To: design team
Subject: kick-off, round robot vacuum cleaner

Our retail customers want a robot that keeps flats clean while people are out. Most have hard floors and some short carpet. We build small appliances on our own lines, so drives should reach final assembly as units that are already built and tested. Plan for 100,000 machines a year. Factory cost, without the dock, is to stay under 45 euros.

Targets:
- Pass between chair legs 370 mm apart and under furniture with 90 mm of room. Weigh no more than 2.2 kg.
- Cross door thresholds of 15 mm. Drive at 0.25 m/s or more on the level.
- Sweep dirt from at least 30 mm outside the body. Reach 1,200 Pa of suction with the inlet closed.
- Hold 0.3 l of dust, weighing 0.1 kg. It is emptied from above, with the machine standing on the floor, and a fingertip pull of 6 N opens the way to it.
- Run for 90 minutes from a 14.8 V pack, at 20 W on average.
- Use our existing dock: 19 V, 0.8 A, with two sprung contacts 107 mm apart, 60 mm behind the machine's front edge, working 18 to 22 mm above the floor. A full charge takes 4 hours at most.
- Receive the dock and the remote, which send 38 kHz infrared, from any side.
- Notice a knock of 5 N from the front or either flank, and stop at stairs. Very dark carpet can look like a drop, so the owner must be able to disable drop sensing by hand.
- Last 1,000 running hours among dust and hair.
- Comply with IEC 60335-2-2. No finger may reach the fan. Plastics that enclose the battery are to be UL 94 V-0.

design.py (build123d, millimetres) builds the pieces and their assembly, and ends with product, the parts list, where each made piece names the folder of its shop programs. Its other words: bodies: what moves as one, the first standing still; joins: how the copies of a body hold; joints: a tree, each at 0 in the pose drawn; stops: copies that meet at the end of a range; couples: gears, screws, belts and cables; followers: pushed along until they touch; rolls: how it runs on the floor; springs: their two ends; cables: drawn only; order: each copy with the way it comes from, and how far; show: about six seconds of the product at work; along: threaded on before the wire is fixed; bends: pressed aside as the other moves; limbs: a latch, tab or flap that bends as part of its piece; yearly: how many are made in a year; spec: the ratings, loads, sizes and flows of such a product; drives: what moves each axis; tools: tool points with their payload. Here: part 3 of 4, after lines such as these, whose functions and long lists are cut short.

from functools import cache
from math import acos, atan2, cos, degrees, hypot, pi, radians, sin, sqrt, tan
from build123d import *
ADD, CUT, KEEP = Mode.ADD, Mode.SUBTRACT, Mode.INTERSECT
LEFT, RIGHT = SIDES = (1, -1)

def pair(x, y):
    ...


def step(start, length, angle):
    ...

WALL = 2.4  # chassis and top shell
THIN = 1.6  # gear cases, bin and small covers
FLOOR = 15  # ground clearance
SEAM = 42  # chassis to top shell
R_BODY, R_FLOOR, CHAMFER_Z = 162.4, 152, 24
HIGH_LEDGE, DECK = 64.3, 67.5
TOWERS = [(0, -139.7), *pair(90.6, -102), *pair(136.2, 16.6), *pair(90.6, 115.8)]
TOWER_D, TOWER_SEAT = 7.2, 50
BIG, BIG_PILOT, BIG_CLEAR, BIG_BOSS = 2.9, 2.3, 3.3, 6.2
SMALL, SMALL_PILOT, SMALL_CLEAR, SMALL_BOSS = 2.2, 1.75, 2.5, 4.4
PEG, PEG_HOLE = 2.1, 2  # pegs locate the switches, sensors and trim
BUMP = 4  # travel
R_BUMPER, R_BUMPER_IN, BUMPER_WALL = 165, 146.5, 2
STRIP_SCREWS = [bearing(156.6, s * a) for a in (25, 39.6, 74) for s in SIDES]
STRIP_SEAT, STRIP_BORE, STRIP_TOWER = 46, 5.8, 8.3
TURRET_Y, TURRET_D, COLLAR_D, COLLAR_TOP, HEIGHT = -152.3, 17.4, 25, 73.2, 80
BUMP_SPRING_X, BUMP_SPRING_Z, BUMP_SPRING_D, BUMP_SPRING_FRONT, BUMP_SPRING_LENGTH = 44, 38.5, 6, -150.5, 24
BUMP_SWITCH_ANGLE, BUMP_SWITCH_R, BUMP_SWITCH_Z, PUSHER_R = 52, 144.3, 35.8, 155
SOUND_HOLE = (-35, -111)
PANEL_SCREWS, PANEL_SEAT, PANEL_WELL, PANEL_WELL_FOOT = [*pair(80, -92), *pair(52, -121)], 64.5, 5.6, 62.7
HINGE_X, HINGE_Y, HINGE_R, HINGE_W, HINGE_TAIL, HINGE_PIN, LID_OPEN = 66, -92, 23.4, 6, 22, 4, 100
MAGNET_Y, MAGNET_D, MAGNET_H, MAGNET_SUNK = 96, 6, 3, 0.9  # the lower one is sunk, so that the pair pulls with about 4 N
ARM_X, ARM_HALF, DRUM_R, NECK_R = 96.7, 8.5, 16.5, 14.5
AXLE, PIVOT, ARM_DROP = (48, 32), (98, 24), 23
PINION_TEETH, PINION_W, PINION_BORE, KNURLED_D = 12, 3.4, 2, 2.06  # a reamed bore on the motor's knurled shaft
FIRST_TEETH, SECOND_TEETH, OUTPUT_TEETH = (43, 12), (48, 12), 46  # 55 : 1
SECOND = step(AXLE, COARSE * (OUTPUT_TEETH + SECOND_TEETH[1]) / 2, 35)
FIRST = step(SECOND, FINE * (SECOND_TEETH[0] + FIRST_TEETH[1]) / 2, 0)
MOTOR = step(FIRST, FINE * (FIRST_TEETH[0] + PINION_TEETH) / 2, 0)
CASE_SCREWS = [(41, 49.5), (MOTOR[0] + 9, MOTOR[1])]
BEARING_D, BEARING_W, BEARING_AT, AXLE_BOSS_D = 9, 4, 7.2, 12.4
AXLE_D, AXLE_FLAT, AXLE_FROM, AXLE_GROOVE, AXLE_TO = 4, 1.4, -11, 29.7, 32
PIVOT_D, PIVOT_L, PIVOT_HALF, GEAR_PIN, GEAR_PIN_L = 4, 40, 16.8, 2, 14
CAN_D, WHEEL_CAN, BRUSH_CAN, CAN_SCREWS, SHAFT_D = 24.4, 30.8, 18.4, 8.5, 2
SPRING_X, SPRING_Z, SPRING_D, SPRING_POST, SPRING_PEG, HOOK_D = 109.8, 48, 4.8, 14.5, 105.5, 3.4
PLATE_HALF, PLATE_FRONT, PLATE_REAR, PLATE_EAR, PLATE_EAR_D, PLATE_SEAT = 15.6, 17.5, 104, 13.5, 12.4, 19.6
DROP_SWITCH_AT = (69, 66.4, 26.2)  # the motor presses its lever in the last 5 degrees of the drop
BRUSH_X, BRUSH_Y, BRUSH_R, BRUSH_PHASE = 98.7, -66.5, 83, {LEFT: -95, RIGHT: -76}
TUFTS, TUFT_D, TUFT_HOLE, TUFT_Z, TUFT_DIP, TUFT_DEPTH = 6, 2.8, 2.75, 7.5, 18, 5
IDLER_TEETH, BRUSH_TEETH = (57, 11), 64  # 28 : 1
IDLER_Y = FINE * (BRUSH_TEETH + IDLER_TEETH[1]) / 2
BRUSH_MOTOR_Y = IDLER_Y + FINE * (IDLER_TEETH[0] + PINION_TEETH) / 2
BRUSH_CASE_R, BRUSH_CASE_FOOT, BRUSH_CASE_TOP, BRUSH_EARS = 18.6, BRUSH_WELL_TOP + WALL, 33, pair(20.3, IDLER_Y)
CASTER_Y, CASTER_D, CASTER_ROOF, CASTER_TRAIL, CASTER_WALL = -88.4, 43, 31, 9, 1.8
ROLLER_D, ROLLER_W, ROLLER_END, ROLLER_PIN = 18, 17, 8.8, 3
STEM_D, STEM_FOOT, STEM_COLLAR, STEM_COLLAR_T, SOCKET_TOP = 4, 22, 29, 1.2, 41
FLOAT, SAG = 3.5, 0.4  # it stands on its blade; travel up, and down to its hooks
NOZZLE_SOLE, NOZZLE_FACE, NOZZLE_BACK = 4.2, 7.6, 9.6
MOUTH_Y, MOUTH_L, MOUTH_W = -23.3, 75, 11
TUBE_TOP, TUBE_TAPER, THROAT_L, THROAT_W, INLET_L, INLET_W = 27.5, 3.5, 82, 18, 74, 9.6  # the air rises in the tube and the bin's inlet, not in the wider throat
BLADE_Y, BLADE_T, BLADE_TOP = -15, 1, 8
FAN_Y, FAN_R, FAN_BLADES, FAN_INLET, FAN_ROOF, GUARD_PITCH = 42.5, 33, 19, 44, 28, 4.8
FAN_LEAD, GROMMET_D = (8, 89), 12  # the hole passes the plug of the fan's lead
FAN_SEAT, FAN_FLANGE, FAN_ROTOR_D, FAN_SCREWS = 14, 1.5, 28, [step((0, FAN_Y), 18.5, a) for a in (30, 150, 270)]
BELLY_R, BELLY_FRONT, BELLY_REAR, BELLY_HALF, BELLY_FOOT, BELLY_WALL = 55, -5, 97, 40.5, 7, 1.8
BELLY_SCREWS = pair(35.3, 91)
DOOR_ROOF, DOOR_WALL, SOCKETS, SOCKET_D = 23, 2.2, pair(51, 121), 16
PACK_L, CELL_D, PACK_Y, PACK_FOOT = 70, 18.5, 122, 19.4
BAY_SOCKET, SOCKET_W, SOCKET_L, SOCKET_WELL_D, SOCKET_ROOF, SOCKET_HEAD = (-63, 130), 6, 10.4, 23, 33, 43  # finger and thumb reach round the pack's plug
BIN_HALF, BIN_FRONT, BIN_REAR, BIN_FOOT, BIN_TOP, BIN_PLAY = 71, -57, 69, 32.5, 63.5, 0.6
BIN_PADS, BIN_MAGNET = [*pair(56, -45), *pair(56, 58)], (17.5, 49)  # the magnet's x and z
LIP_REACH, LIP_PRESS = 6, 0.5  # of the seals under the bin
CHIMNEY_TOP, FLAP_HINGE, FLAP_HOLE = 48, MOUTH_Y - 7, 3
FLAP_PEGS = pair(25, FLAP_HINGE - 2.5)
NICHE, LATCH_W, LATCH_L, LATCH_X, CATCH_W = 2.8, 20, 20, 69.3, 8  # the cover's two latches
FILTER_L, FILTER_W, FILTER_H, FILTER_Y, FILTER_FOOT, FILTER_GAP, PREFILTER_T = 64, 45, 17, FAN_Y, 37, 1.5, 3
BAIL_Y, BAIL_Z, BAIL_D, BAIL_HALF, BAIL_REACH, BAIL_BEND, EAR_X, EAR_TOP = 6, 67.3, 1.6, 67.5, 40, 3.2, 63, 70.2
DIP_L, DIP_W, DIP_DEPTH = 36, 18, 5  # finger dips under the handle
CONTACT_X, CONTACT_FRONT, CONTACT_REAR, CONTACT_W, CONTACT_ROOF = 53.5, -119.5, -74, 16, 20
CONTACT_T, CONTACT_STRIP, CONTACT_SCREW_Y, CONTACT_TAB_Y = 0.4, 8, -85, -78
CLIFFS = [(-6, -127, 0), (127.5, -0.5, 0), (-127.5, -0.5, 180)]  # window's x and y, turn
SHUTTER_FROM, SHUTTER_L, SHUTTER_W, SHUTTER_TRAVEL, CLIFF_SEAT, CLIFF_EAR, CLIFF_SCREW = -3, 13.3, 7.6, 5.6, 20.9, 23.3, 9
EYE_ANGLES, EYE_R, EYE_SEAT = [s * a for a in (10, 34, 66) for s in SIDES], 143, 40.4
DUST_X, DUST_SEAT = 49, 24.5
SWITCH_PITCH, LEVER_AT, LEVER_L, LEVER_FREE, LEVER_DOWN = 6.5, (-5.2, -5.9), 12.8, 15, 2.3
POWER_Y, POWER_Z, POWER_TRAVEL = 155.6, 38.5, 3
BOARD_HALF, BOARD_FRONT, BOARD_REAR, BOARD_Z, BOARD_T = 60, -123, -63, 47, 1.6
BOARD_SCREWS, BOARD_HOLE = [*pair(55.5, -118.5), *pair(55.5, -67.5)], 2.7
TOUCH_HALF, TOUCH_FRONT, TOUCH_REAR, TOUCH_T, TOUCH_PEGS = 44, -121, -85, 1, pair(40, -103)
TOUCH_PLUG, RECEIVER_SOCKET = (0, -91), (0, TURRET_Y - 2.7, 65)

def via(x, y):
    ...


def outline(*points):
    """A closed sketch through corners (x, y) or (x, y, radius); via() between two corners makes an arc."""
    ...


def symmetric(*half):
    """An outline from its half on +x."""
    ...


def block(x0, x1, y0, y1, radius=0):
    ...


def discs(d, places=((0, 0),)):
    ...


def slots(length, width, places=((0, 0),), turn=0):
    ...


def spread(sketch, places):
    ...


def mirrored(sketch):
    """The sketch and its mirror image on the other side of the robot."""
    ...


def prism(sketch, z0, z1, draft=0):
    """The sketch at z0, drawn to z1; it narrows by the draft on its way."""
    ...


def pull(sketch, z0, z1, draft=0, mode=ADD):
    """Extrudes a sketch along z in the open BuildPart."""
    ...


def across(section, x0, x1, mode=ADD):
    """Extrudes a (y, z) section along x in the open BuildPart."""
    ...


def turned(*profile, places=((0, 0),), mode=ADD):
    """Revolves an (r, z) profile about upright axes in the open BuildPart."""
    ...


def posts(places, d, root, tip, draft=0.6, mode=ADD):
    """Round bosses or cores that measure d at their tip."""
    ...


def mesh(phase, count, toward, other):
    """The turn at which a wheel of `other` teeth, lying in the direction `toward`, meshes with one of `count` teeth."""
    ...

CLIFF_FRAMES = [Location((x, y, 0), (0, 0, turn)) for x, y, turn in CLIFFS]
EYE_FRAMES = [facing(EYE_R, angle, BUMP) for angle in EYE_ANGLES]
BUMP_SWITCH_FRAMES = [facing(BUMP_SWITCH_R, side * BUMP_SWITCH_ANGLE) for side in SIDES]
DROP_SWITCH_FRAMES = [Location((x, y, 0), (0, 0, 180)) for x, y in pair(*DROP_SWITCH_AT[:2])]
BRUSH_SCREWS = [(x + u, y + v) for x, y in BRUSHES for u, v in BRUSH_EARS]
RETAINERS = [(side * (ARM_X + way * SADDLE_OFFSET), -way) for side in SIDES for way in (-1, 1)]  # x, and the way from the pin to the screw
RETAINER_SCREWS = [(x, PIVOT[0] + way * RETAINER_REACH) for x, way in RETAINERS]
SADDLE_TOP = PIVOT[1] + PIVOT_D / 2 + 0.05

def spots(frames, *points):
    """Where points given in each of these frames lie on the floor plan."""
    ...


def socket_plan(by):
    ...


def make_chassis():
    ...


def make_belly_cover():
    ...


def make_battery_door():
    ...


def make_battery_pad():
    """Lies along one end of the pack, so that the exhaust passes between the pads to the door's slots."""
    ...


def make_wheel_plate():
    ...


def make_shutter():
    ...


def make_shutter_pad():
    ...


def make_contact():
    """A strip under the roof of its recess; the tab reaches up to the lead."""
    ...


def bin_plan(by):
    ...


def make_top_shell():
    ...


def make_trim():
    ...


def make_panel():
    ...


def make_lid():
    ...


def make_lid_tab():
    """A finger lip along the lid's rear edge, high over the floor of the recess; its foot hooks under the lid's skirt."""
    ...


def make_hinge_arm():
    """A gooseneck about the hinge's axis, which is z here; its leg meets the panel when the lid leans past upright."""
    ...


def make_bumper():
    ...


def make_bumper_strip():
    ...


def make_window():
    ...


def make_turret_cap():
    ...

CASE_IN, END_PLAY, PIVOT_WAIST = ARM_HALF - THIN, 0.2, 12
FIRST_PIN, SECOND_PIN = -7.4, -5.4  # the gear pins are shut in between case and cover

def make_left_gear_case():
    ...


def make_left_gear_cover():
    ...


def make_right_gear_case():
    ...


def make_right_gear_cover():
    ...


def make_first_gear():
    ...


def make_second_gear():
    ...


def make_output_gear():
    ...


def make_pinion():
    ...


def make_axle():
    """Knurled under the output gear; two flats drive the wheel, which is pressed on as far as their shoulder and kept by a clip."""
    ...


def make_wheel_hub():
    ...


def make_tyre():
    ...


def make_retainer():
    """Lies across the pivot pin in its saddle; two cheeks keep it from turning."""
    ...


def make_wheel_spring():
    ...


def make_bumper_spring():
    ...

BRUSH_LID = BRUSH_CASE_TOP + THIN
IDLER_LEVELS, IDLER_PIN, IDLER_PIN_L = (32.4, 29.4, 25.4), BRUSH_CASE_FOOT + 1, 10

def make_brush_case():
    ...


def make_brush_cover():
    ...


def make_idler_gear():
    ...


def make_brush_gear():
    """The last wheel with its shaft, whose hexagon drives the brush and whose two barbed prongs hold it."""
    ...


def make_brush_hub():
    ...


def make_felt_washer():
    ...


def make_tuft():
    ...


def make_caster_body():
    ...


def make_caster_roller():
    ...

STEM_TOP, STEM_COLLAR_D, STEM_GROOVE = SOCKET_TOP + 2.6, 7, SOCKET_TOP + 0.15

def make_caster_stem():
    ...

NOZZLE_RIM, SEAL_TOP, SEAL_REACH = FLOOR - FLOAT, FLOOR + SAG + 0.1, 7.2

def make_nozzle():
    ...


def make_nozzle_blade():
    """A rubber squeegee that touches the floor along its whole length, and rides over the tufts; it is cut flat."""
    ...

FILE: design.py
def make_throat_seal():
    """A band round the nozzle's tube with a skirt against the chassis floor: suction shuts it, and it springs the nozzle down."""
    root, band, skirt = NOZZLE_BACK + 1.6, 2.8, 0.9

    def round_mouth(by, z):
        return Pos(0, 0, z) * slots(MOUTH_L + 2 * by, MOUTH_W + 2 * by)

    with BuildPart() as seal:
        loft([round_mouth(band, NOZZLE_BACK), round_mouth(band, root - skirt), round_mouth(SEAL_REACH + skirt, SEAL_TOP)], ruled=True)
        loft([round_mouth(1.3, NOZZLE_BACK), round_mouth(1.3, root)], ruled=True, mode=CUT)
        loft([round_mouth(band, root), round_mouth(SEAL_REACH, SEAL_TOP)], ruled=True, mode=CUT)
    return seal.part


# ---------------------------------------------------------------- fan and bin

FAN_DISC, FAN_DISC_T, FAN_ROTOR_TOP, FAN_TIP = FAN_SEAT + 4.1, 2, 24.5, FAN_ROOF - 0.8


def make_impeller():
    r, top = FAN_ROTOR_D / 2, FAN_ROTOR_TOP + 1.4
    with BuildPart() as impeller:
        turned((r + 0.11, FAN_DISC + 0.4), (r + 0.5, FAN_DISC), (FAN_R, FAN_DISC), (FAN_R, FAN_DISC + FAN_DISC_T), (r + 1.7, FAN_DISC + FAN_DISC_T, 2), (r + 1.5, top, 2), (0, top), (0, FAN_ROTOR_TOP), (r + 0.03, FAN_ROTOR_TOP))
        inner, tip = FAN_INLET / 2 - 1, FAN_R - 0.2
        blade = outline(step((0, 0), inner, 0), via(*step((0, 0), 27.2, -13)), step((0, 0), tip, -21.5), step((0, 0), tip, -18.2), via(*step((0, 0), 27.2, -8.6)), step((0, 0), inner, 5.8))
        pull(spread(blade, [Location((0, 0, 0), (0, 0, 360 * k / FAN_BLADES)) for k in range(FAN_BLADES)]), FAN_DISC + FAN_DISC_T - 0.2, FAN_TIP, 0.6)
    return impeller.part


def filter_plan(by):
    return block(-FILTER_L / 2 - by, FILTER_L / 2 + by, FILTER_Y - FILTER_W / 2 - by, FILTER_Y + FILTER_W / 2 + by, 2 + by)


def tub_plan(by):
    """The bin's outline, with a niche for each latch; its sides slant, so that the cover's gasket follows them."""
    x, half, reach = BIN_HALF - NICHE + by, LATCH_W / 2 + 2 - by * tan(radians(22.5)), 9
    return bin_plan(by) - mirrored(outline((x, BAIL_Y - half), (x + reach, BAIL_Y - half - reach), (x + reach, BAIL_Y + half + reach), (x, BAIL_Y + half)))


FILTER_TOP, BAIL_EYE, BAIL_END = FILTER_FOOT + FILTER_H, BAIL_D + 0.4, EAR_X - 6
FLAP_T, STUD_D, STUD_L, STUD_HEAD = 0.5, FLAP_HOLE - 0.1, 4.4, 5
LATCH_Z, COVER_SEAL_T, COVER_SEAL_GAP = BIN_TOP - LATCH_L, 3, 2.2
BIN_MAGNET_Y = BIN_FRONT + THIN + 0.4  # its front face


@cache
def bin_blank():
    """The bin as moulded, with two plain studs for the flap."""
    floor = BIN_FOOT + THIN
    with BuildPart() as tub:
        pull(tub_plan(0), BIN_TOP, BIN_FOOT, 1)
        pull(tub_plan(-THIN), BIN_TOP, floor, 1, CUT)
        pull(tub_plan(0.5 - THIN), BIN_TOP, BIN_TOP - 0.9, 32, CUT)
        # The inlet rises in a chimney, with two ribbed posts for the flap
        pull(slots(INLET_L + 3.6, INLET_W + 3.6, [(0, MOUTH_Y)]), floor, CHIMNEY_TOP, 0.6)
        pull(spread(block(-1.7, 1.7, -1.7, 1.7) + block(-0.7, 0.7, 0, 3.6), FLAP_PEGS), floor, CHIMNEY_TOP, 0.6)
        pull(slots(INLET_L, INLET_W, [(0, MOUTH_Y)]), BIN_FOOT, CHIMNEY_TOP, 0.6, CUT)
        posts(FLAP_PEGS, STUD_D, CHIMNEY_TOP, CHIMNEY_TOP + FLAP_T + STUD_L, 0)
        # The filter stands on ribs in a shaft over the outlet
        wall = FILTER_GAP + 1.8
        pull(filter_plan(wall) + block(-FILTER_L / 2 - wall, FILTER_L / 2 + wall, FILTER_Y, BIN_REAR - 1), floor, FILTER_TOP + PREFILTER_T, 0.6)
        pull(filter_plan(FILTER_GAP), FILTER_TOP + PREFILTER_T, floor, 0.5, CUT)
        pull(spread(block(-3, 3, -0.6, 0.6), [(side * (FILTER_L / 2 - 1), FILTER_Y + v) for side in SIDES for v in (-16, 16)]), floor, FILTER_FOOT, 0.6)
        pull(spread(outlet_plan(0), [(0, FAN_Y)]), BIN_FOOT, floor, mode=CUT)
        # The cover's latches catch under these pads
        pull(mirrored(block(BIN_HALF - NICHE - 0.7, LATCH_X - 0.15, BAIL_Y - CATCH_W / 2 - 1, BAIL_Y + CATCH_W / 2 + 1)), BIN_TOP, LATCH_Z + 0.1, 0.6)
        # A pocket on the front wall holds the magnet that tells the main board that the bin is in
        (x, z), r, y = BIN_MAGNET, MAGNET_D / 2, BIN_MAGNET_Y
        pull(block(x - r - 1.5, x + r + 1.5, y - 0.7, y + MAGNET_H + 1.5), floor, z + r + 0.5, 0.6)
        pull(block(x - r - 0.1, x + r + 0.1, y - 0.1, y + MAGNET_H + 0.1), z + r + 0.5, z - r, 0.5, CUT)
        pull(spread(block(-1.1, 1.1, 0, MAGNET_H), [(x + way * 1.8, y) for way in SIDES]), z - r, floor, 0.6, CUT)
    return tub.part


def make_bin():
    """The studs are heat-staked over the flap."""
    seat = CHIMNEY_TOP + FLAP_T
    with BuildPart() as tub:
        add(bin_blank())
        posts(FLAP_PEGS, STUD_HEAD, seat, seat + STUD_L, 0, CUT)
        posts(FLAP_PEGS, STUD_HEAD, seat, seat + STUD_L * (STUD_D / STUD_HEAD) ** 2, 0)
    return tub.part


def catch_plan(x0, x1):
    """The middle of both latches, where it leaves the cover; it narrows by 3 degrees a side down to the barb."""
    half = CATCH_W / 2 + LATCH_L * tan(radians(3))
    return mirrored(block(x0, x1, BAIL_Y - half, BAIL_Y + half))


def finger_dips(t):
    """One under each place where the handle lies, grown by t."""
    places = [(0, BAIL_Y + way * (BAIL_REACH + DIP_W / 2 - 3.5)) for way in SIDES]
    return prism(spread(block(-DIP_L / 2 - t, DIP_L / 2 + t, -DIP_W / 2 - t, DIP_W / 2 + t, 5 + t), places), BIN_TOP + THIN, BIN_TOP + THIN - DIP_DEPTH - t, 12)


def make_bin_cover():
    top, x, tip = BIN_TOP + THIN, LATCH_X, LATCH_Z - 3.5
    with BuildPart() as cover:
        pull(bin_plan(0) - catch_plan(x - 2.3, x + 0.02), BIN_TOP, top)
        pull(tub_plan(-THIN - COVER_SEAL_GAP) - tub_plan(-THIN - COVER_SEAL_GAP - 1.4), BIN_TOP, BIN_TOP - COVER_SEAL_T)
        add(Compound(finger_dips(THIN)))
        add(Compound(finger_dips(0)), mode=CUT)
        # Two latches, which a fingernail lifts off the bin's pads: a wide leaf, rooted in the plate on both sides of the window over its barb
        leaf = outline((x + 0.02, BIN_TOP), (x + 0.26, tip), (x + 1.4, tip), (x + 1.65, BIN_TOP))
        catch = outline((x + 0.02, BIN_TOP), (x - 0.19, LATCH_Z), (x - 1.15, LATCH_Z), (x - 1.13, LATCH_Z - 0.6), (x + 0.26, tip), (x + 1, tip), (x + 1, BIN_TOP))
        for section, plan, draft in ((leaf, block(0, 100, BAIL_Y - LATCH_W / 2, BAIL_Y + LATCH_W / 2), 0.6), (catch, catch_plan(10, 100), 3)):
            with BuildPart():
                extrude(Plane.XZ * section, BIN_HALF, both=True)
                pull(plan, BIN_TOP, BIN_FOOT, draft, KEEP)
                mirror(about=Plane.YZ)
        # Ears and rests for the handle, and ribs that keep the filter down
        pull(mirrored(block(EAR_X - 1, EAR_X + 1, BAIL_Y - 4.5, BAIL_Y + 4.5)), top, EAR_TOP, 0.6)
        across(discs(BAIL_EYE, [(BAIL_Y, BAIL_Z)]), -BIN_HALF, BIN_HALF, CUT)
        pull(spread(block(-0.6, 0.6, -3, 3), [place for way in SIDES for place in pair(BAIL_HALF / 2, BAIL_Y + way * BAIL_REACH)]), top, BAIL_Z - BAIL_D / 2)
        pull(spread(block(-0.75, 0.75, -16, 16), pair(FILTER_L / 2 - 8, FILTER_Y)), BIN_TOP, FILTER_TOP + PREFILTER_T - 0.8, 0.6)
    return cover.part


def make_cover_gasket():
    """Closed-cell foam round the cover's lip; the bin's wall squeezes it from 3 to 2.2."""
    with BuildPart() as gasket:
        pull(tub_plan(0.8 - THIN) - tub_plan(-THIN - COVER_SEAL_GAP), 0, COVER_SEAL_T)
    return gasket.part


def make_bin_handle():
    """A wire bail whose ends reach into the cover's ears from outside, so that a load draws them further in; its pivot is the x axis."""
    end = BAIL_END
    with BuildPart() as bail:
        with BuildLine() as path:
            FilletPolyline((-end, 0), (-BAIL_HALF, 0), (-BAIL_HALF, -BAIL_REACH), (BAIL_HALF, -BAIL_REACH), (BAIL_HALF, 0), (end, 0), radius=BAIL_BEND)
        with BuildSketch(Plane.YZ.offset(-end)):
            Circle(BAIL_D / 2)
        sweep(path=path.line)
    return bail.part


def make_inlet_flap():
    with BuildPart() as flap:
        pull(block(-INLET_L / 2 - 1.5, INLET_L / 2 + 1.5, FLAP_HINGE - 7.5, MOUTH_Y + INLET_W / 2 + 1.5, 2), CHIMNEY_TOP, CHIMNEY_TOP + FLAP_T)
        pull(discs(FLAP_HOLE, FLAP_PEGS), CHIMNEY_TOP, CHIMNEY_TOP + FLAP_T, mode=CUT)
    return flap.part


def inlet_plan(by):
    return slots(INLET_L + 2 * by, INLET_W + 2 * by)


def outlet_plan(by):
    return discs(FAN_INLET - 5 + 2 * by)


LIP_ROOT, LIP_BASE, LIP_DROP = 2.4, 1, BIN_FOOT - FAN_ROOF - WALL + LIP_PRESS


def lip_seal(plan):
    """A base that is glued round an opening in the bin's floor (z = 0), and a soft lip that flares out on to the chassis; suction shuts it."""
    def at(by, z):
        return Pos(0, 0, -z) * plan(by)

    with BuildPart() as seal:
        loft([at(LIP_ROOT, 0), at(LIP_REACH + 0.4, LIP_DROP - 0.7), at(LIP_REACH + 0.4, LIP_DROP)], ruled=True)
        loft([at(LIP_ROOT, LIP_BASE), at(LIP_REACH - 0.2, LIP_DROP)], ruled=True, mode=CUT)
        pull(plan(0), 0, -LIP_BASE, mode=CUT)
    return seal.part


def make_inlet_gasket():
    return lip_seal(inlet_plan)


def make_fan_gasket():
    return lip_seal(outlet_plan)


def make_prefilter():
    with BuildPart() as pad:
        pull(filter_plan(FILTER_GAP + 0.3), 0, PREFILTER_T)
    return pad.part


# ---------------------------------------------------------------- boards

TOUCH_SOUND_D = 3  # lets the buzzer's sound through


def make_main_board():
    with BuildPart() as board:
        pull(block(-BOARD_HALF, BOARD_HALF, BOARD_FRONT, BOARD_REAR, 2) - discs(BOARD_HOLE, BOARD_SCREWS), 0, BOARD_T)
    return board.part


def make_touch_board():
    with BuildPart() as board:
        pull(block(-TOUCH_HALF, TOUCH_HALF, TOUCH_FRONT, TOUCH_REAR, 2) - discs(PEG_HOLE, TOUCH_PEGS) - discs(TOUCH_SOUND_D, [SOUND_HOLE]), 0, TOUCH_T)
    return board.part


# ---------------------------------------------------------------- bought parts


def screw(d, length, head, height, point):
    """A pan head with a cross recess; the shank points to -z."""
    with BuildPart() as part:
        turned((0, -length), (0.1 * d if point > 0.5 else d / 2 - point, -length), (d / 2, point - length), (d / 2, 0), (head / 2, 0), (head / 2, 0.55 * height), (head / 3, height), (0, height))
        arm, wide = 0.28 * head, 0.06 * head
        pull(block(-arm, arm, -wide, wide) + block(-wide, wide, -arm, arm), height, 0.4 * height, mode=CUT)
    return part.part


def make_big_screw():
    return screw(BIG, 9.5, 5.5, 2.4, 2.3)


def make_small_screw():
    return screw(SMALL, 6.5, 4.2, 1.8, 1.75)


def make_motor_screw():
    return screw(2, 4, 4, 1.6, 0.25)


def dowel(d, length):
    with BuildPart() as pin:
        pull(discs(d), 0, length)
        chamfer(pin.edges().filter_by(GeomType.CIRCLE), 0.1 * d)
    return pin.part


def ring(outer, inner, height):
    with BuildPart() as part:
        pull(discs(outer) - discs(inner), 0, height)
    return part.part


def make_clip():
    with BuildPart() as clip:
        pull(discs(7) - discs(3.2) - symmetric((1.35, 0), (1.35, 1), (2.2, 4)), 0, 0.6)
    return clip.part


def make_magnet():
    with BuildPart() as magnet:
        pull(discs(MAGNET_D), 0, MAGNET_H)
    return magnet.part

def can(length):
    """A brushed motor's can with its magnets and two terminals; its face is z = 0."""
    r = CAN_D / 2
    with BuildPart() as motor:
        turned((SHAFT_D / 2 + 0.02, 1.4), (3.2, 1.4), (3.2, 0), (r, 0, 0.8), (r, -length, 0.5), (SHAFT_D / 2 + 0.02, -length), (SHAFT_D / 2 + 0.02, 3 - length), (8.8, 3 - length), (8.8, -4), (SHAFT_D / 2 + 0.02, -4))
        pull(discs(2, pair(CAN_SCREWS, 0)), 0, -3.2, mode=CUT)
        pull(spread(block(-1, 1, -0.2, 0.2), [(0, 9), (0, -9)]), -length, -length - 3)
    return motor.part


def armature(length, front, rear):
    with BuildPart() as rotor:
        r = SHAFT_D / 2
        knurl, root = KNURLED_D / 2, front - PINION_W - 0.1
        turned((0, front), (r - 0.2, front), (knurl, front - 0.2), (knurl, root), (r, root), (r, -4.1), (8.4, -4.1), (8.4, 3.1 - length), (r, 3.1 - length), (r, -length - rear), (0, -length - rear))
    return rotor.part


def make_encoder():
    """A round board on the motor's terminals, with its Hall sensor and socket."""
    with BuildPart() as board:
        pull(discs(CAN_D - 0.6) - discs(4) - spread(block(-1, 1, -0.2, 0.2), [(0, 9), (0, -9)]), 0, -1.2)
        pull(block(-9.4, -7.4, -2, 2), -1.2, -4)
        pull(block(7.2, 10.6, -4.5, 4.5), -1.2, -5.4)
    return board.part


def make_fan_stator():
    """The motor's flange with its driver, bearing tube and wound stator."""
    with BuildPart() as stator:
        z = FAN_SEAT
        turned((1.52, z), (21.5, z), (21.5, z + FAN_FLANGE), (5, z + FAN_FLANGE), (5, z + 3), (11.4, z + 3), (11.4, z + 9), (1.52, z + 9))
        pull(discs(SMALL_CLEAR, [(x, y - FAN_Y) for x, y in FAN_SCREWS]), z, z + FAN_FLANGE, mode=CUT)
    return stator.part


def make_fan_rotor():
    r, z = FAN_ROTOR_D / 2, FAN_SEAT
    with BuildPart() as rotor:
        turned((0, z + 0.5), (1.5, z + 0.5), (1.5, z + 9.1), (3, z + 9.1), (3, FAN_ROTOR_TOP - 1), (11.8, FAN_ROTOR_TOP - 1), (11.8, z + 2), (r, z + 2), (r, FAN_ROTOR_TOP, 0.5), (0, FAN_ROTOR_TOP))
    return rotor.part


def make_battery():
    """Four cells, two by two, in a sleeve."""
    with BuildPart() as pack:
        across(block(-CELL_D, CELL_D, 0, 2 * CELL_D, CELL_D / 2), -PACK_L / 2, PACK_L / 2)
        fillet(pack.edges().group_by(Axis.X)[0] + pack.edges().group_by(Axis.X)[-1], 1)
    return pack.part


def make_battery_socket():
    """Hangs by its head through the roof of its well, and a rib of the top shell keeps it there; its leads leave to the front."""
    with BuildPart() as socket:
        pull(socket_plan(0), SOCKET_ROOF - 1, SOCKET_ROOF + WALL)
        pull(socket_plan(1.2), SOCKET_ROOF + WALL, SOCKET_HEAD)
        pull(socket_plan(-0.9), SOCKET_ROOF - 1, SOCKET_ROOF + 5, mode=CUT)
    return socket.part


PLUG_FOOT = SOCKET_ROOF - 8.5


def make_battery_plug():
    with BuildPart() as plug:
        pull(socket_plan(-0.89), SOCKET_ROOF - 1, SOCKET_ROOF + 5)  # grips the socket by friction
        pull(socket_plan(-0.3), PLUG_FOOT, SOCKET_ROOF - 1)
    return plug.part


def make_grommet():
    r = GROMMET_D / 2
    with BuildPart() as grommet:
        turned((1.5, -1.5), (r - 0.5, -1.5), (r + 0.7, -0.3), (r + 0.7, 0), (r, 0), (r, WALL), (r + 1.5, WALL), (r + 1.5, WALL + 1.5, 0.7), (1.5, WALL + 1.5))
    return grommet.part


def make_filter_seal():
    """A foam band round the filter's frame; the shaft squeezes it from 2 to 1.4."""
    with BuildPart() as band:
        pull(filter_plan(2) - filter_plan(0), 2, FILTER_H - 2)
    return band.part


def make_filter():
    """Pleated paper in a frame."""
    pleats, half = 18, FILTER_W / 2 - 1.5
    with BuildPart() as element:
        pull(filter_plan(0) - block(-FILTER_L / 2 + 1.5, FILTER_L / 2 - 1.5, FILTER_Y - half, FILTER_Y + half), 0, FILTER_H)
        folds = [(FILTER_Y - half + k * half / pleats, 1 + k % 2 * (FILTER_H - 4)) for k in range(2 * pleats + 1)]
        across(outline(*folds, *((y, z + 2) for y, z in reversed(folds))), -FILTER_L / 2 + 1, FILTER_L / 2 - 1)
    return element.part


def make_switch():
    """A microswitch lying flat; the origin lies between its holes, and its lever looks to -y."""
    with BuildPart() as switch:
        pull(block(-6.4, 6.4, -5.2, 1.5) - discs(PEG_HOLE, pair(SWITCH_PITCH / 2, 0)), 0, 5.8)
        pull(spread(block(-0.45, 0.45, 1.5, 4.8), [(-5, 0), (0, 0), (5, 0)]), 2.7, 3.1)
        for z in (0, 5):
            pull(block(LEVER_AT[0] - 1.2, LEVER_AT[0] + 1.2, LEVER_AT[1] - 0.9, -5.2), z, z + 0.8)
        pull(discs(0.5, [LEVER_AT]), 0, 5.8)
    return switch.part


def make_switch_lever():
    with BuildPart() as lever:
        pull(discs(1.2) + block(0, LEVER_L, -0.6, -0.3) + discs(1.2, [(LEVER_L - 0.6, -0.6)]) - discs(0.56), 0.85, 4.95)
    return lever.part


def make_power_switch():
    with BuildPart() as switch:
        pull(block(-6.15, 6.15, -3.65, 3.65), -3.5, 3.5)
        pull(block(-2.55 - POWER_TRAVEL / 2, 2.55 + POWER_TRAVEL / 2, 0, 2.6), -2, 2, mode=CUT)
        pull(block(-1.05 - POWER_TRAVEL / 2, 1.05 + POWER_TRAVEL / 2, 2, 4), -1.1, 1.1, mode=CUT)
        pull(mirrored(block(1.6, 2.4, -7.5, -3.6)), -0.2, 0.2)
    return switch.part


def make_power_lever():
    with BuildPart() as lever:
        pull(block(-2.55, 2.55, 0.03, 2.57), -1.97, 1.97)
        pull(block(-1, 1, 2, R_BODY + 2.6 - POWER_Y, 0.6), -1, 1)
    return lever.part


def make_obstacle_sensor():
    """Emitter and receiver on a small board, looking to -y."""
    with BuildPart() as sensor:
        pull(symmetric((8, -5.4), (8, 7, 1)) - discs(SMALL_CLEAR), 0, 1.2)
        pull(mirrored(block(2.9, 7.5, -4.4, 1)), 1.2, 6)
        pull(block(-3.5, 3.5, 3.6, 7), 1.2, 5)
        with Locations(*((x, -4.4, 3.7) for x in (5.2, -5.2))):
            Sphere(1.5)
    return sensor.part


def make_cliff_sensor():
    """A reflex pair under a small board, with its socket on top and a raised ear."""
    with BuildPart() as sensor:
        ear = CLIFF_EAR - CLIFF_SEAT
        pull(block(-22, 6.2, -5.5, 5.5, 1) - discs(PEG + 0.1, [(-19.5, 0)]), 0, 1)
        pull(block(5, 6.2, -3.5, 3.5), 1, ear)
        pull(block(5, 12.5, -3.5, 3.5, 0.5) - discs(SMALL_CLEAR, [(CLIFF_SCREW, 0)]), ear, ear + 1)
        pull(block(-2.6, 2.6, -3.4, 3.4), 0, -1.9)
        pull(block(-14, -7, -2.2, 2.2), 1, 5)
    return sensor.part


def make_dust_sensor():
    """One end of the light barrier across the throat; it looks to -x."""
    with BuildPart() as sensor:
        pull(block(THROAT_L / 2 + 0.2 - DUST_X, 4, -3, 3) - discs(PEG_HOLE), 0, FAN_ROOF + WALL - DUST_SEAT)
    return sensor.part


def make_receiver():
    """The all-round infrared receiver with its mirror cone; its socket looks down into the gap behind the window."""
    r, seat = TURRET_D / 2 - 1.4, COLLAR_TOP - BUMPER_WALL - 1.2
    with BuildPart() as receiver:
        turned((0, seat), (r - 0.04, seat), (r - 0.04, seat + 1.6), (2.6, seat + 1.6), (2.6, seat + 3.6), (1, seat + 4.2), (4.8, seat + 7), (0, seat + 7))
        pull(spread(block(-3, 3, -1.75, 1.75), [(0, RECEIVER_SOCKET[1] - TURRET_Y)]), seat, RECEIVER_SOCKET[2])
    return receiver.part


# ---------------------------------------------------------------- places

FLIP = Rot(180, 0, 0)
SECOND_TURN = mesh(0, OUTPUT_TEETH, 35, SECOND_TEETH[1])
FIRST_TURN = mesh(SECOND_TURN, SECOND_TEETH[0], 0, FIRST_TEETH[1])
PINION_TURN = mesh(FIRST_TURN, FIRST_TEETH[0], 0, PINION_TEETH)
IDLER_TURN = {side: mesh(BRUSH_PHASE[side], BRUSH_TEETH, 90, IDLER_TEETH[1]) for side in SIDES}
SHAFT_OUT = 5.5
ENCODER_AT = -ARM_HALF - WHEEL_CAN - 1.2


def on_arm(side, place=(0, 0), level=0, turn=None):
    """A place on one wheel arm; a wheel that is given a turn stands as its mirror image on the right side."""
    frame = Plane((side * ARM_X, 0, 0), (0, side, 0), (side, 0, 0)).location
    return frame * Location((side * place[0], place[1], level), (0, 0, 0 if turn is None else 90 + side * (turn - 90)))


def on_brush(side, y=0, z=0, turn=0, x=0):
    return Location((side * BRUSH_X + x, BRUSH_Y + y, z), (0, 0, turn))


def heads(places, z, upward=False):
    """Screws whose heads bear at height z."""
    return [Pos(x, y, z) * (FLIP if upward else Pos()) for x, y in places]


def along_y(x, y, z):
    return Location((x, y, z), (-90, 0, 0))


SWITCH_PLACES = [frame * Pos(0, 0, BUMP_SWITCH_Z) for frame in BUMP_SWITCH_FRAMES] + [frame * Pos(0, 0, DROP_SWITCH_AT[2]) for frame in DROP_SWITCH_FRAMES]
LEVER_PLACES = [place * Location((*LEVER_AT, 0), (0, 0, -LEVER_FREE)) for place in SWITCH_PLACES]
ROLLER_AT = (0, CASTER_Y + CASTER_TRAIL, ROLLER_D / 2)

if __name__ == "__main__":
    big, small, metric = make_big_screw(), make_small_screw(), make_motor_screw()
    plate, shutter, shutter_pad, contact = make_wheel_plate(), make_shutter(), make_shutter_pad(), make_contact()
    first, second, output, pinion, axle = make_first_gear(), make_second_gear(), make_output_gear(), make_pinion(), make_axle()
    hub, tyre, retainer, wheel_spring, bumper_spring = make_wheel_hub(), make_tyre(), make_retainer(), make_wheel_spring(), make_bumper_spring()
    brush_case, brush_cover, idler, brush_gear = make_brush_case(), make_brush_cover(), make_idler_gear(), make_brush_gear()
    brush_hub, tuft, felt, hinge_arm, magnet, clip = make_brush_hub(), make_tuft(), make_felt_washer(), make_hinge_arm(), make_magnet(), make_clip()
    wheel_can, wheel_rotor, brush_can, brush_rotor = can(WHEEL_CAN), armature(WHEEL_CAN, SHAFT_OUT, 5.8), can(BRUSH_CAN), armature(BRUSH_CAN, SHAFT_OUT, -0.5)
    encoder, disc, inner_ring, outer_ring = make_encoder(), ring(13, SHAFT_D + 0.05, 2.5), ring(5.6, AXLE_D, BEARING_W), ring(BEARING_D, 5.6, BEARING_W)
    gear_pin, idler_pin, pivot_pin, battery_pad = dowel(GEAR_PIN, GEAR_PIN_L), dowel(GEAR_PIN, IDLER_PIN_L), dowel(PIVOT_D, PIVOT_L), make_battery_pad()
    switch, lever, eye, cliff, dust = make_switch(), make_switch_lever(), make_obstacle_sensor(), make_cliff_sensor(), make_dust_sensor()
    bearings = [on_arm(side, AXLE, level) for side in SIDES for level in (-BEARING_AT - BEARING_W, BEARING_AT)]
    assembly = Compound(children=[
        Location((0, 0, 0)) * make_chassis(),  # Chassis-1
        Location((0, 0, 0)) * make_belly_cover(),  # Belly cover-1
        Location((0, 0, 0)) * make_battery_door(),  # Battery door-1
        *[Pos(side * ARM_X, 0, 0) * plate for side in SIDES],  # Wheel plate
        *[frame * shutter for frame in CLIFF_FRAMES],  # Shutter
        *[frame * shutter_pad for frame in CLIFF_FRAMES],  # Shutter pad
        *[Pos(side * CONTACT_X, 0, CONTACT_ROOF) * contact for side in SIDES],  # Charging contact
        Location((0, 0, 0)) * make_top_shell(),  # Top shell-1
        Location((0, 0, 0)) * make_trim(),  # Trim-1
        Location((0, 0, 0)) * make_panel(),  # Touch panel-1
        Location((0, 0, 0)) * make_lid(),  # Lid-1
        Location((0, 0, 0)) * make_lid_tab(),  # Lid tab-1
        *[Plane((x, HINGE_Y, DECK), (0, 1, 0), (1, 0, 0)).location * hinge_arm for x in (HINGE_X, -HINGE_X)],  # Hinge arm
        *[Pos(0, MAGNET_Y, z) * magnet for z in (DECK - MAGNET_SUNK - MAGNET_H, DECK + 0.1)],  # Catch magnet
        Location((0, 0, 0)) * make_bumper(),  # Bumper-1
        Location((0, 0, 0)) * make_bumper_strip(),  # Bumper strip-1
        Location((0, 0, 0)) * make_window(),  # Sensor window-1
        Location((0, TURRET_Y, 0)) * make_turret_cap(),  # Turret window-1
        Location((0, TURRET_Y, 0)) * make_receiver(),  # Infrared receiver-1
        *[along_y(side * BUMP_SPRING_X, BUMP_SPRING_FRONT, BUMP_SPRING_Z) * bumper_spring for side in SIDES],  # Bumper spring
        on_arm(LEFT) * make_left_gear_case(),  # Left gear case-1
        on_arm(LEFT) * make_left_gear_cover(),  # Left gear cover-1
        on_arm(RIGHT) * make_right_gear_case(),  # Right gear case-1
        on_arm(RIGHT) * make_right_gear_cover(),  # Right gear cover-1
        *[on_arm(side, MOTOR, -ARM_HALF, 90) * wheel_can for side in SIDES],  # Wheel motor
        *[on_arm(side, MOTOR, -ARM_HALF) * wheel_rotor for side in SIDES],  # Wheel motor rotor
        *[on_arm(side, MOTOR, ENCODER_AT, 90) * encoder for side in SIDES],  # Wheel encoder
        *[on_arm(side, MOTOR, ENCODER_AT - 4.4) * disc for side in SIDES],  # Encoder magnet
        *[on_arm(side, MOTOR, SHAFT_OUT - ARM_HALF - PINION_W - 0.1, PINION_TURN) * pinion for side in SIDES],  # Pinion
        *[on_arm(side, FIRST, 0, FIRST_TURN) * first for side in SIDES],  # First gear
        *[on_arm(side, SECOND, 0, SECOND_TURN) * second for side in SIDES],  # Second gear
        *[on_arm(side, AXLE, 0, 0) * output for side in SIDES],  # Output gear
        *[on_arm(side, *place) * gear_pin for side in SIDES for place in ((FIRST, FIRST_PIN), (SECOND, SECOND_PIN))],  # Gear pin
        *[on_arm(side, AXLE) * axle for side in SIDES],  # Axle
        *[place * inner_ring for place in bearings],  # Bearing inner ring
        *[place * outer_ring for place in bearings],  # Bearing outer ring
        *[on_arm(side, AXLE) * hub for side in SIDES],  # Wheel hub
        *[on_arm(side, AXLE) * tyre for side in SIDES],  # Tyre
        *[on_arm(side, AXLE, AXLE_GROOVE + 0.02) * clip for side in SIDES],  # Clip
        *[on_arm(side, PIVOT, -PIVOT_L / 2) * pivot_pin for side in SIDES],  # Pivot pin
        *[Location((x, PIVOT[0], SADDLE_TOP), (0, 0, 90 - 90 * way)) * retainer for x, way in RETAINERS],  # Pivot retainer
        *[along_y(side * SPRING_X, SPRING_POST + HOOK_D / 2 + 0.05, SPRING_Z) * wheel_spring for side in SIDES],  # Wheel spring
        *[on_brush(side) * brush_case for side in SIDES],  # Brush case
        *[on_brush(side) * brush_cover for side in SIDES],  # Brush case cover
        *[on_brush(side, BRUSH_MOTOR_Y, BRUSH_LID) * FLIP * brush_can for side in SIDES],  # Brush motor
        *[on_brush(side, BRUSH_MOTOR_Y, BRUSH_LID) * FLIP * brush_rotor for side in SIDES],  # Brush motor rotor
        *[on_brush(side, BRUSH_MOTOR_Y, BRUSH_LID - SHAFT_OUT + 0.1, mesh(IDLER_TURN[side], IDLER_TEETH[0], 90, PINION_TEETH)) * pinion for side in SIDES],  # Pinion
        *[on_brush(side, IDLER_Y, 0, IDLER_TURN[side]) * idler for side in SIDES],  # Idler gear
        *[on_brush(side, IDLER_Y, IDLER_PIN) * idler_pin for side in SIDES],  # Idler pin
        *[on_brush(side, turn=BRUSH_PHASE[side]) * brush_gear for side in SIDES],  # Brush gear
        *[on_brush(side) * felt for side in SIDES],  # Felt washer
        *[on_brush(side, turn=BRUSH_PHASE[side]) * brush_hub for side in SIDES],  # Brush hub
        *[on_brush(side, turn=BRUSH_PHASE[side] + 360 * k / TUFTS) * tuft for side in SIDES for k in range(TUFTS)],  # Tuft
        Location((0, CASTER_Y, 0)) * make_caster_body(),  # Caster body-1
        Location((0, CASTER_Y, 0)) * make_caster_stem(),  # Caster stem-1
        Location((0, CASTER_Y, STEM_GROOVE + 0.02)) * clip,  # Clip-3
        Location(ROLLER_AT, (0, 90, 0)) * make_caster_roller(),  # Caster roller-1
        Location(ROLLER_AT, (0, 90, 0)) * Pos(0, 0, -12) * dowel(ROLLER_PIN, 24),  # Roller pin-1
        Location((0, 0, 0)) * make_nozzle(),  # Nozzle-1
        Location((0, BLADE_Y + BLADE_T / 2, 0), (90, 0, 0)) * make_nozzle_blade(),  # Nozzle blade-1
        Location((0, MOUTH_Y, 0)) * make_throat_seal(),  # Throat seal-1
        Location((0, FAN_Y, 0)) * make_fan_stator(),  # Fan motor-1
        Location((0, FAN_Y, 0)) * make_fan_rotor(),  # Fan motor rotor-1
        Location((0, FAN_Y, 0)) * make_impeller(),  # Fan impeller-1
        Location((*FAN_LEAD, FAN_ROOF)) * make_grommet(),  # Grommet-1
        Location((0, 0, 0)) * make_bin(),  # Dust bin-1
        Location((0, 0, 0)) * make_bin_cover(),  # Bin cover-1
        Location((0, 0, BIN_TOP - COVER_SEAL_T)) * make_cover_gasket(),  # Cover gasket-1
        Location((0, BAIL_Y, BAIL_Z)) * make_bin_handle(),  # Bin handle-1
        Location((0, 0, 0)) * make_inlet_flap(),  # Inlet flap-1
        Location((0, MOUTH_Y, BIN_FOOT)) * make_inlet_gasket(),  # Inlet gasket-1
        Location((0, FAN_Y, BIN_FOOT)) * make_fan_gasket(),  # Fan gasket-1
        along_y(BIN_MAGNET[0], BIN_MAGNET_Y, BIN_MAGNET[1]) * magnet,  # Bin magnet-1
        Location((0, 0, FILTER_FOOT)) * make_filter(),  # Filter-1
        Location((0, 0, FILTER_FOOT)) * make_filter_seal(),  # Filter seal-1
        Location((0, 0, FILTER_TOP)) * make_prefilter(),  # Prefilter-1
        Location((0, PACK_Y, PACK_FOOT)) * make_battery(),  # Battery-1
        Location((0, 0, 0)) * make_battery_plug(),  # Battery plug-1
        Location((0, 0, 0)) * make_battery_socket(),  # Battery socket-1
        *[Pos(side * (PACK_L / 2 - 6), PACK_Y, FLOOR + DOOR_WALL) * battery_pad for side in SIDES],  # Battery pad
        Location((0, 0, BOARD_Z)) * make_main_board(),  # Main board-1
        Location((0, 0, DECK)) * make_touch_board(),  # Touch board-1
        *[frame * Pos(0, 0, EYE_SEAT) * eye for frame in EYE_FRAMES],  # Obstacle sensor
        *[frame * Pos(0, 0, CLIFF_SEAT) * cliff for frame in CLIFF_FRAMES],  # Drop sensor
        *[Location((side * DUST_X, MOUTH_Y, DUST_SEAT), (0, 0, 90 - 90 * side)) * dust for side in SIDES],  # Dust sensor
        *[place * switch for place in SWITCH_PLACES],  # Microswitch
        *[place * lever for place in LEVER_PLACES],  # Microswitch lever
        Location((0, POWER_Y, POWER_Z)) * make_power_switch(),  # Main switch-1
        Location((POWER_TRAVEL / 2, POWER_Y, POWER_Z)) * make_power_lever(),  # Main switch lever-1
        *[place * big for place in heads(TOWERS, TOWER_SEAT, True)],  # Shell screw
        *[place * big for place in heads(BELLY_SCREWS, FLOOR - BELLY_WALL, True)],  # Belly screw
        *[place * big for place in heads(SOCKETS, DOOR_ROOF - DOOR_WALL, True)],  # Door screw
        *[place * big for place in heads(pair(ARM_X, PLATE_EAR), PLATE_SEAT - 1.8, True)],  # Plate screw
        *[place * big for place in heads(RETAINER_SCREWS, SADDLE_TOP + 2)],  # Retainer screw
        *[place * big for place in heads(BRUSH_SCREWS, BRUSH_LID)],  # Brush drive screw
        *[place * small for place in heads(STRIP_SCREWS, STRIP_SEAT, True)],  # Strip screw
        *[place * small for place in heads(PANEL_SCREWS, PANEL_WELL_FOOT, True)],  # Panel screw
        *[place * small for place in heads(BOARD_SCREWS, BOARD_Z + BOARD_T)],  # Board screw
        *[place * small for place in heads(spots(EYE_FRAMES, (0, 0)), EYE_SEAT + 1.2)],  # Sensor screw
        *[on_arm(side, place, ARM_HALF) * small for side in SIDES for place in CASE_SCREWS],  # Case screw
        *[place * small for place in heads(spots(CLIFF_FRAMES, (CLIFF_SCREW, 0)), CLIFF_EAR + 1)],  # Drop sensor screw
        *[place * small for place in heads(pair(CONTACT_X, CONTACT_SCREW_Y), CONTACT_ROOF - CONTACT_T, True)],  # Contact screw
        *[place * small for place in heads(FAN_SCREWS, FAN_SEAT + FAN_FLANGE)],  # Fan screw
        *[on_arm(side, step(MOTOR, CAN_SCREWS, 90 * way), -CASE_IN) * metric for side in SIDES for way in SIDES],  # Motor screw, thread lock
        *[on_brush(side, BRUSH_MOTOR_Y, BRUSH_CASE_TOP, x=way * CAN_SCREWS) * FLIP * metric for side in SIDES for way in SIDES],  # Motor screw, thread lock
    ])


# ---------------------------------------------------------------- product

UP, DOWN, AHEAD, ACROSS = [0, 0, 1], [0, 0, -1], [0, -1, 0], [1, 0, 0]


def copies(name, first, last=None):
    """Copies 1 to first, or first to last."""
    return [f"{name}-{k}" for k in (range(1, first + 1) if last is None else range(first, last + 1))]


def two(name, n):
    """The two copies that belong to side n."""
    return copies(name, 2 * n - 1, 2 * n)


def made(name, material, finish, **more):
    return {name: {"folder": name.lower().replace(" ", "_"), "material": material, "finish": finish, **more}}


def unit(bought, finish, material, **grams):
    """The parts of one bought unit, with the mass of each."""
    return {name.replace("_", " "): {"bought": bought, "finish": finish, "material": material, "grams": mass} for name, mass in grams.items()}


def put(names, way=UP, travel=40, **more):
    return {"put": [names] if isinstance(names, str) else names, "from": way, "travel": travel, **more}


def first_step(*names):
    return {"put": list(names)}


def hinge(name, on, at, axis, **more):
    return {"name": name, "type": "hinge", "on": on, "moves": name, "at": list(at), "axis": axis, **more}


def slide(name, at, axis, reach, **more):
    return {"name": name, "type": "slide", "on": "chassis", "moves": name, "at": list(at), "axis": axis, "range": reach, **more}


GREY, BLACK, GLOSS, BLUE, WHITE = "#4b4c4e plastic", "#232426 plastic", "#0b0b0d plastic", "#1470bd plastic", "#ecebe4 plastic"
HEPA = f"pleated HEPA 12 filter {FILTER_L} x {FILTER_W} x {FILTER_H}, with foam edge seal"
MOTOR_SCREW = "Motor screw, thread lock"
CAN_THREADS = [{"male": False, "d": 2, "pitch": 0.4, "from": [x, 0, 0], "to": [x, 0, -3.2]} for x in (CAN_SCREWS, -CAN_SCREWS)]

pieces = {
    **made("Chassis", "PC-ABS V0", GREY),
    **made("Belly cover", "ABS V0", "#20262a plastic"),  # the fan's duct opens into the battery bay
    **made("Battery door", "ABS V0", GREY),
    **made("Wheel plate", "ABS", GREY),
    **made("Shutter", "ABS", GREY),
    **made("Shutter pad", "foam", "black foam"),
    **made("Charging contact", "phosphor bronze", "nickel"),
    **made("Top shell", "ABS", "#0a7099 paint", inside=BLACK),
    **made("Trim", "ABS", "copper"),
    **made("Touch panel", "PC", "#101018 plastic"),  # smoked: it looks black, and the lamps shine through it
    **made("Lid", "ABS", GLOSS),
    **made("Lid tab", "ABS", "copper"),
    **made("Hinge arm", "PC", BLACK),
    **made("Bumper", "ABS", BLACK),
    **made("Bumper strip", "ABS", BLACK),
    **made("Sensor window", "PC", GLOSS),  # both windows are dyed black, and pass infrared
    **made("Turret window", "PC", GLOSS),
    **made("Bumper spring", "spring steel", "steel"),
    **made("Left gear case", "PA6-GF30", BLACK),
    **made("Left gear cover", "PA6-GF30", BLACK),
    **made("Right gear case", "PA6-GF30", BLACK),
    **made("Right gear cover", "PA6-GF30", BLACK),
    **made("Pinion", "brass C360", "brass"),
    **made("First gear", "acetal (POM)", WHITE),
    **made("Second gear", "acetal (POM)", WHITE),
    **made("Output gear", "acetal (POM)", WHITE),
    **made("Axle", "stainless steel 304", "stainless steel"),
    **made("Wheel hub", "ABS", BLACK),
    **made("Tyre", "TPE", "black rubber"),
    **made("Pivot retainer", "acetal (POM)", BLACK),
    **made("Wheel spring", "spring steel", "steel"),
    **made("Brush case", "PA6", BLACK),
    **made("Brush case cover", "PA6", BLACK),
    **made("Idler gear", "acetal (POM)", WHITE),
    **made("Brush gear", "acetal (POM)", WHITE),
    **made("Felt washer", "felt", "grey felt"),
    **made("Brush hub", "PP", BLACK),
    **made("Caster body", "ABS", GREY),
    **made("Caster stem", "cold-heading steel C10C", "zinc steel"),
    **made("Caster roller", "acetal (POM)", BLACK),
    **made("Nozzle", "ABS", BLUE),
    **made("Nozzle blade", "rubber EPDM", "#125fa3 rubber"),
    **made("Throat seal", "silicone", "black rubber"),
    **made("Fan impeller", "PC-ABS", BLACK),
    **made("Dust bin", "ABS", "clear", set=True),
    **made("Bin cover", "ABS", "clear"),
    **made("Bin handle", "stainless spring steel 301", "stainless steel"),
    **made("Inlet flap", "silicone", "black rubber"),
    **made("Cover gasket", "foam", "black foam"),
    **made("Inlet gasket", "rubber EPDM", "black rubber"),
    **made("Fan gasket", "rubber EPDM", "black rubber"),
    **made("Prefilter", "foam", "#3a3a3a foam"),
    **made("Battery pad", "foam", "black foam"),
    **made("Main board", "FR4", "green"),
    **made("Touch board", "FR4", "green"),
    **unit("DC motor size 370, 12 V 1.5 W, 5200 rpm, 2.5 mN m, 1.2 A at stall, knurled shaft, two M2 holes 17 apart", "zinc steel", "steel", Wheel_motor=36, Wheel_motor_rotor=15),
    **unit("DC motor size 310, 12 V 0.6 W, 4600 rpm, 1.2 mN m, knurled shaft, two M2 holes 17 apart, with suppression capacitor", "zinc steel", "steel", Brush_motor=19, Brush_motor_rotor=8),
    **unit("brushless fan motor 14.8 V 15 W, 15000 rpm, with driver, socket, speed signal and two ball bearings", "zinc steel", "steel", Fan_motor=32, Fan_motor_rotor=16),
    **unit("Hall encoder board for 370 motors, 3.3 V, with suppression capacitor", "green", "FR4", Wheel_encoder=2),
    **unit("ferrite ring magnet 13 x 2 x 2.5, 8 poles", "#3a3a3c plastic", "ferrite", Encoder_magnet=1.2),
    **unit("lithium-ion battery pack 14.8 V 2.2 Ah, four 18650 cells, with protection board and thermistor", "#1c2230 plastic", "lithium-ion cells", Battery=190),
    **unit("keyed friction-lock plug, 3 poles, 2.5 pitch, 5 A", WHITE, "PA6", Battery_plug=0.5),
    **unit("keyed panel socket, 3 poles, 2.5 pitch, 5 A", WHITE, "PA6", Battery_socket=1),
    **unit(f"slit rubber grommet for a hole of {GROMMET_D}, bore 3", "black rubber", "rubber", Grommet=0.7),
    **unit(HEPA, "#f2f2ee paper", "paper", Filter=9),
    **unit(HEPA, "black foam", "foam", Filter_seal=0.3),
    **unit("infrared obstacle sensor, 3.3 V, with emitter feed and open collector on its socket", "#1c3a24 plastic", "FR4", Obstacle_sensor=1.2),
    **unit("infrared reflex drop sensor, 3.3 V, with emitter feed and open collector on its socket", "#15181a plastic", "FR4", Drop_sensor=1.2),
    **unit("infrared light barrier element, 3.3 V", BLACK, "plastic", Dust_sensor=0.6),
    **unit("all-round infrared receiver 38 kHz, 3.3 V, with keyed socket", BLACK, "plastic", Infrared_receiver=0.8),
    **unit("microswitch 12.8 x 6.5 x 5.8, changeover, 30 V 1 A, with a lever that trips after 1.2 of its 2.7 mm", BLACK, "plastic", Microswitch=0.5, Microswitch_lever=0.1),
    **unit("slide switch with detent, 30 V 5 A", BLACK, "plastic", Main_switch=1.5, Main_switch_lever=0.2),
    "Tuft": {"bought": "tuft of nylon bristles with its anchor wire, 2.8 x 75", "finish": "#1487d6 plastic", "material": "PA6", "grams": 0.4, "flexible": True},
    "Catch magnet": {"bought": "MAGNET 6x3"},
    "Bin magnet": {"bought": "MAGNET 6x3"},
    "Bearing inner ring": {"bought": "BEARING 684"},
    "Bearing outer ring": {"bought": "BEARING 684"},
    "Clip": {"bought": "DIN6799 3.2"},
    "Gear pin": {"bought": "ISO2338 2x14"},
    "Idler pin": {"bought": "ISO2338 2x10"},
    "Pivot pin": {"bought": "ISO2338 4x40"},
    "Roller pin": {"bought": "ISO2338 3x24"},
    MOTOR_SCREW: {"bought": "ISO7045 M2x4"},
    **{f"{use} screw": {"bought": "TAPPING 2.9x9.5", "finish": "blackened steel"} for use in ("Shell", "Belly", "Door", "Plate", "Retainer", "Brush drive")},
    **{f"{use} screw": {"bought": "TAPPING 2.2x6.5", "finish": "blackened steel"} for use in ("Strip", "Panel", "Board", "Sensor", "Case", "Drop sensor", "Contact", "Fan")},
}
pieces["Wheel motor"]["threads"] = pieces["Brush motor"]["threads"] = CAN_THREADS

bodies = {
    "chassis": ["Chassis-1"],
    "bumper": ["Bumper-1", "Bumper strip-1", "Sensor window-1", "Turret window-1", "Infrared receiver-1", *copies("Strip screw", 6)],
    "lid": ["Lid-1", "Lid tab-1", *copies("Hinge arm", 2), "Catch magnet-2"],
    "bin": ["Dust bin-1", "Bin cover-1", "Cover gasket-1", "Inlet flap-1", "Inlet gasket-1", "Fan gasket-1", "Bin magnet-1", "Filter-1", "Filter seal-1", "Prefilter-1"],
    "bin handle": ["Bin handle-1"],
    "nozzle": ["Nozzle-1", "Nozzle blade-1", "Throat seal-1"],
    "fan": ["Fan motor rotor-1", "Fan impeller-1"],
    "caster": ["Caster body-1", "Caster stem-1", "Clip-3", "Roller pin-1"],
    "caster roller": ["Caster roller-1"],
    "main switch": ["Main switch lever-1"],
    **{f"shutter {k}": [f"Shutter-{k}"] for k in (1, 2, 3)},
}
joins = [
    ["Trim-1", "Top shell-1", "glue"], ["Catch magnet-1", "Top shell-1", "glue"],
    ["Catch magnet-2", "Lid-1", "glue"], ["Lid tab-1", "Lid-1", "glue"], *([arm, "Lid-1", "glue"] for arm in copies("Hinge arm", 2)),
    ["Turret window-1", "Bumper-1", "glue"], ["Infrared receiver-1", "Turret window-1", "glue"],
    ["Caster stem-1", "Caster body-1", "press"], ["Roller pin-1", "Caster body-1", "snap"], ["Clip-3", "Caster stem-1", "snap"],
    ["Nozzle blade-1", "Nozzle-1", "glue"], ["Fan impeller-1", "Fan motor rotor-1", "glue"],
    ["Throat seal-1", "Nozzle-1", "press"],  # stretched over the tube
    ["Bin cover-1", "Dust bin-1", "snap"],  # unlatched and lifted off to empty the bin
    ["Cover gasket-1", "Bin cover-1", "glue"], ["Dust bin-1", "Inlet flap-1", "stake"],
    ["Inlet gasket-1", "Dust bin-1", "glue"], ["Fan gasket-1", "Dust bin-1", "glue"], ["Bin magnet-1", "Dust bin-1", "glue"],
    ["Grommet-1", "Chassis-1", "snap"], ["Battery plug-1", "Battery socket-1", "press"],
    *([pad, "Battery door-1", "glue"] for pad in copies("Battery pad", 2)),
    *([f"Shutter pad-{k}", f"Drop sensor-{k}", "glue"] for k in (1, 2, 3)),
    *([part, "Chassis-1", "press"] for part in copies("Microswitch", 4)),  # the top shell keeps them on their pegs
    *([part, "Chassis-1", "glue"] for part in copies("Dust sensor", 2)),  # the glue also seals their notches in the throat
]

joints = [
    # A knock of 3 N on a flank rides the guides up their Vs, 1.7 aside and 1.3 back: 2.1 at that side's switch, which trips at 1.4. Only the straight travel is a joint
    slide("bumper", (0, -R_BUMPER, SEAM), [0, 1, 0], [0, BUMP]),
    slide("nozzle", (0, MOUTH_Y, FLOOR), UP, [-SAG, FLOAT], lifted=True, holds_by="load"),  # the floor carries it; over a dip, or with the robot lifted, it hangs on its hooks
    hinge("lid", "chassis", (0, HINGE_Y, DECK), ACROSS, range=[0, LID_OPEN]),  # the magnets' 4 N give 7.7 N at the bin, whose lip seals push back with less than 2 N; open, it leans on its stop
    slide("bin", (0, BAIL_Y, BIN_FOOT), UP, [0, 45], comes_out=True, holds_by="hand", after={"lid": LID_OPEN}),
    hinge("bin handle", "bin", (0, BAIL_Y, BAIL_Z), [-1, 0, 0], slack=True, after={"lid": LID_OPEN}),  # a bail in its eyes: it swings half a turn, from one pair of rests to the other
    hinge("fan", "chassis", (0, FAN_Y, FAN_SEAT), UP),
    hinge("caster", "chassis", (0, CASTER_Y, STEM_COLLAR), UP),
    hinge("caster roller", "caster", ROLLER_AT, ACROSS),
    slide("main switch", (0, POWER_Y, POWER_Z), ACROSS, [-POWER_TRAVEL, 0], holds_by=["Main switch-1", "Main switch lever-1"]),
    *(slide(f"shutter {k}", (x, y, FLOOR), [round(cos(radians(turn))), 0, 0], [0, SHUTTER_TRAVEL], holds_by=[f"Shutter pad-{k}", f"Shutter-{k}"]) for k, (x, y, turn) in enumerate(CLIFFS, 1)),
]
stops = [
    *({"joint": "bumper", "at": at, "between": ["Bumper strip-1", "Chassis-1"]} for at in (0, BUMP)),
    {"joint": "nozzle", "at": -SAG, "between": ["left nozzle hook 1", "Chassis-1"]},
    {"joint": "nozzle", "at": FLOAT, "between": ["Nozzle-1", "Chassis-1"]},
    {"joint": "lid", "at": 0, "between": ["Lid-1", "Top shell-1"]},
    {"joint": "lid", "at": LID_OPEN, "between": ["Hinge arm-1", "Touch panel-1"]},
    {"joint": "bin", "at": 0, "between": ["Dust bin-1", "Chassis-1"]},
    *({"joint": f"shutter {k}", "at": at, "between": [f"Shutter-{k}", "Chassis-1"]} for k in (1, 2, 3) for at in (0, SHUTTER_TRAVEL)),
]
# The fan (1600 Pa shut off) draws 5.3 l/s through 0.029 m2 of filter: 5.7 m/s under the nozzle's edges, 8.7 at the top of its tube and 7.7 in the bin's inlet
drives = [{"joint": "fan", "by": ["Fan motor-1", "Fan motor rotor-1"], "rated": 0.007, "peak": 0.015, "speed": 90000, "brake": False}]
couples, followers, springs, arm_steps, brush_steps = [], [], [], [], []
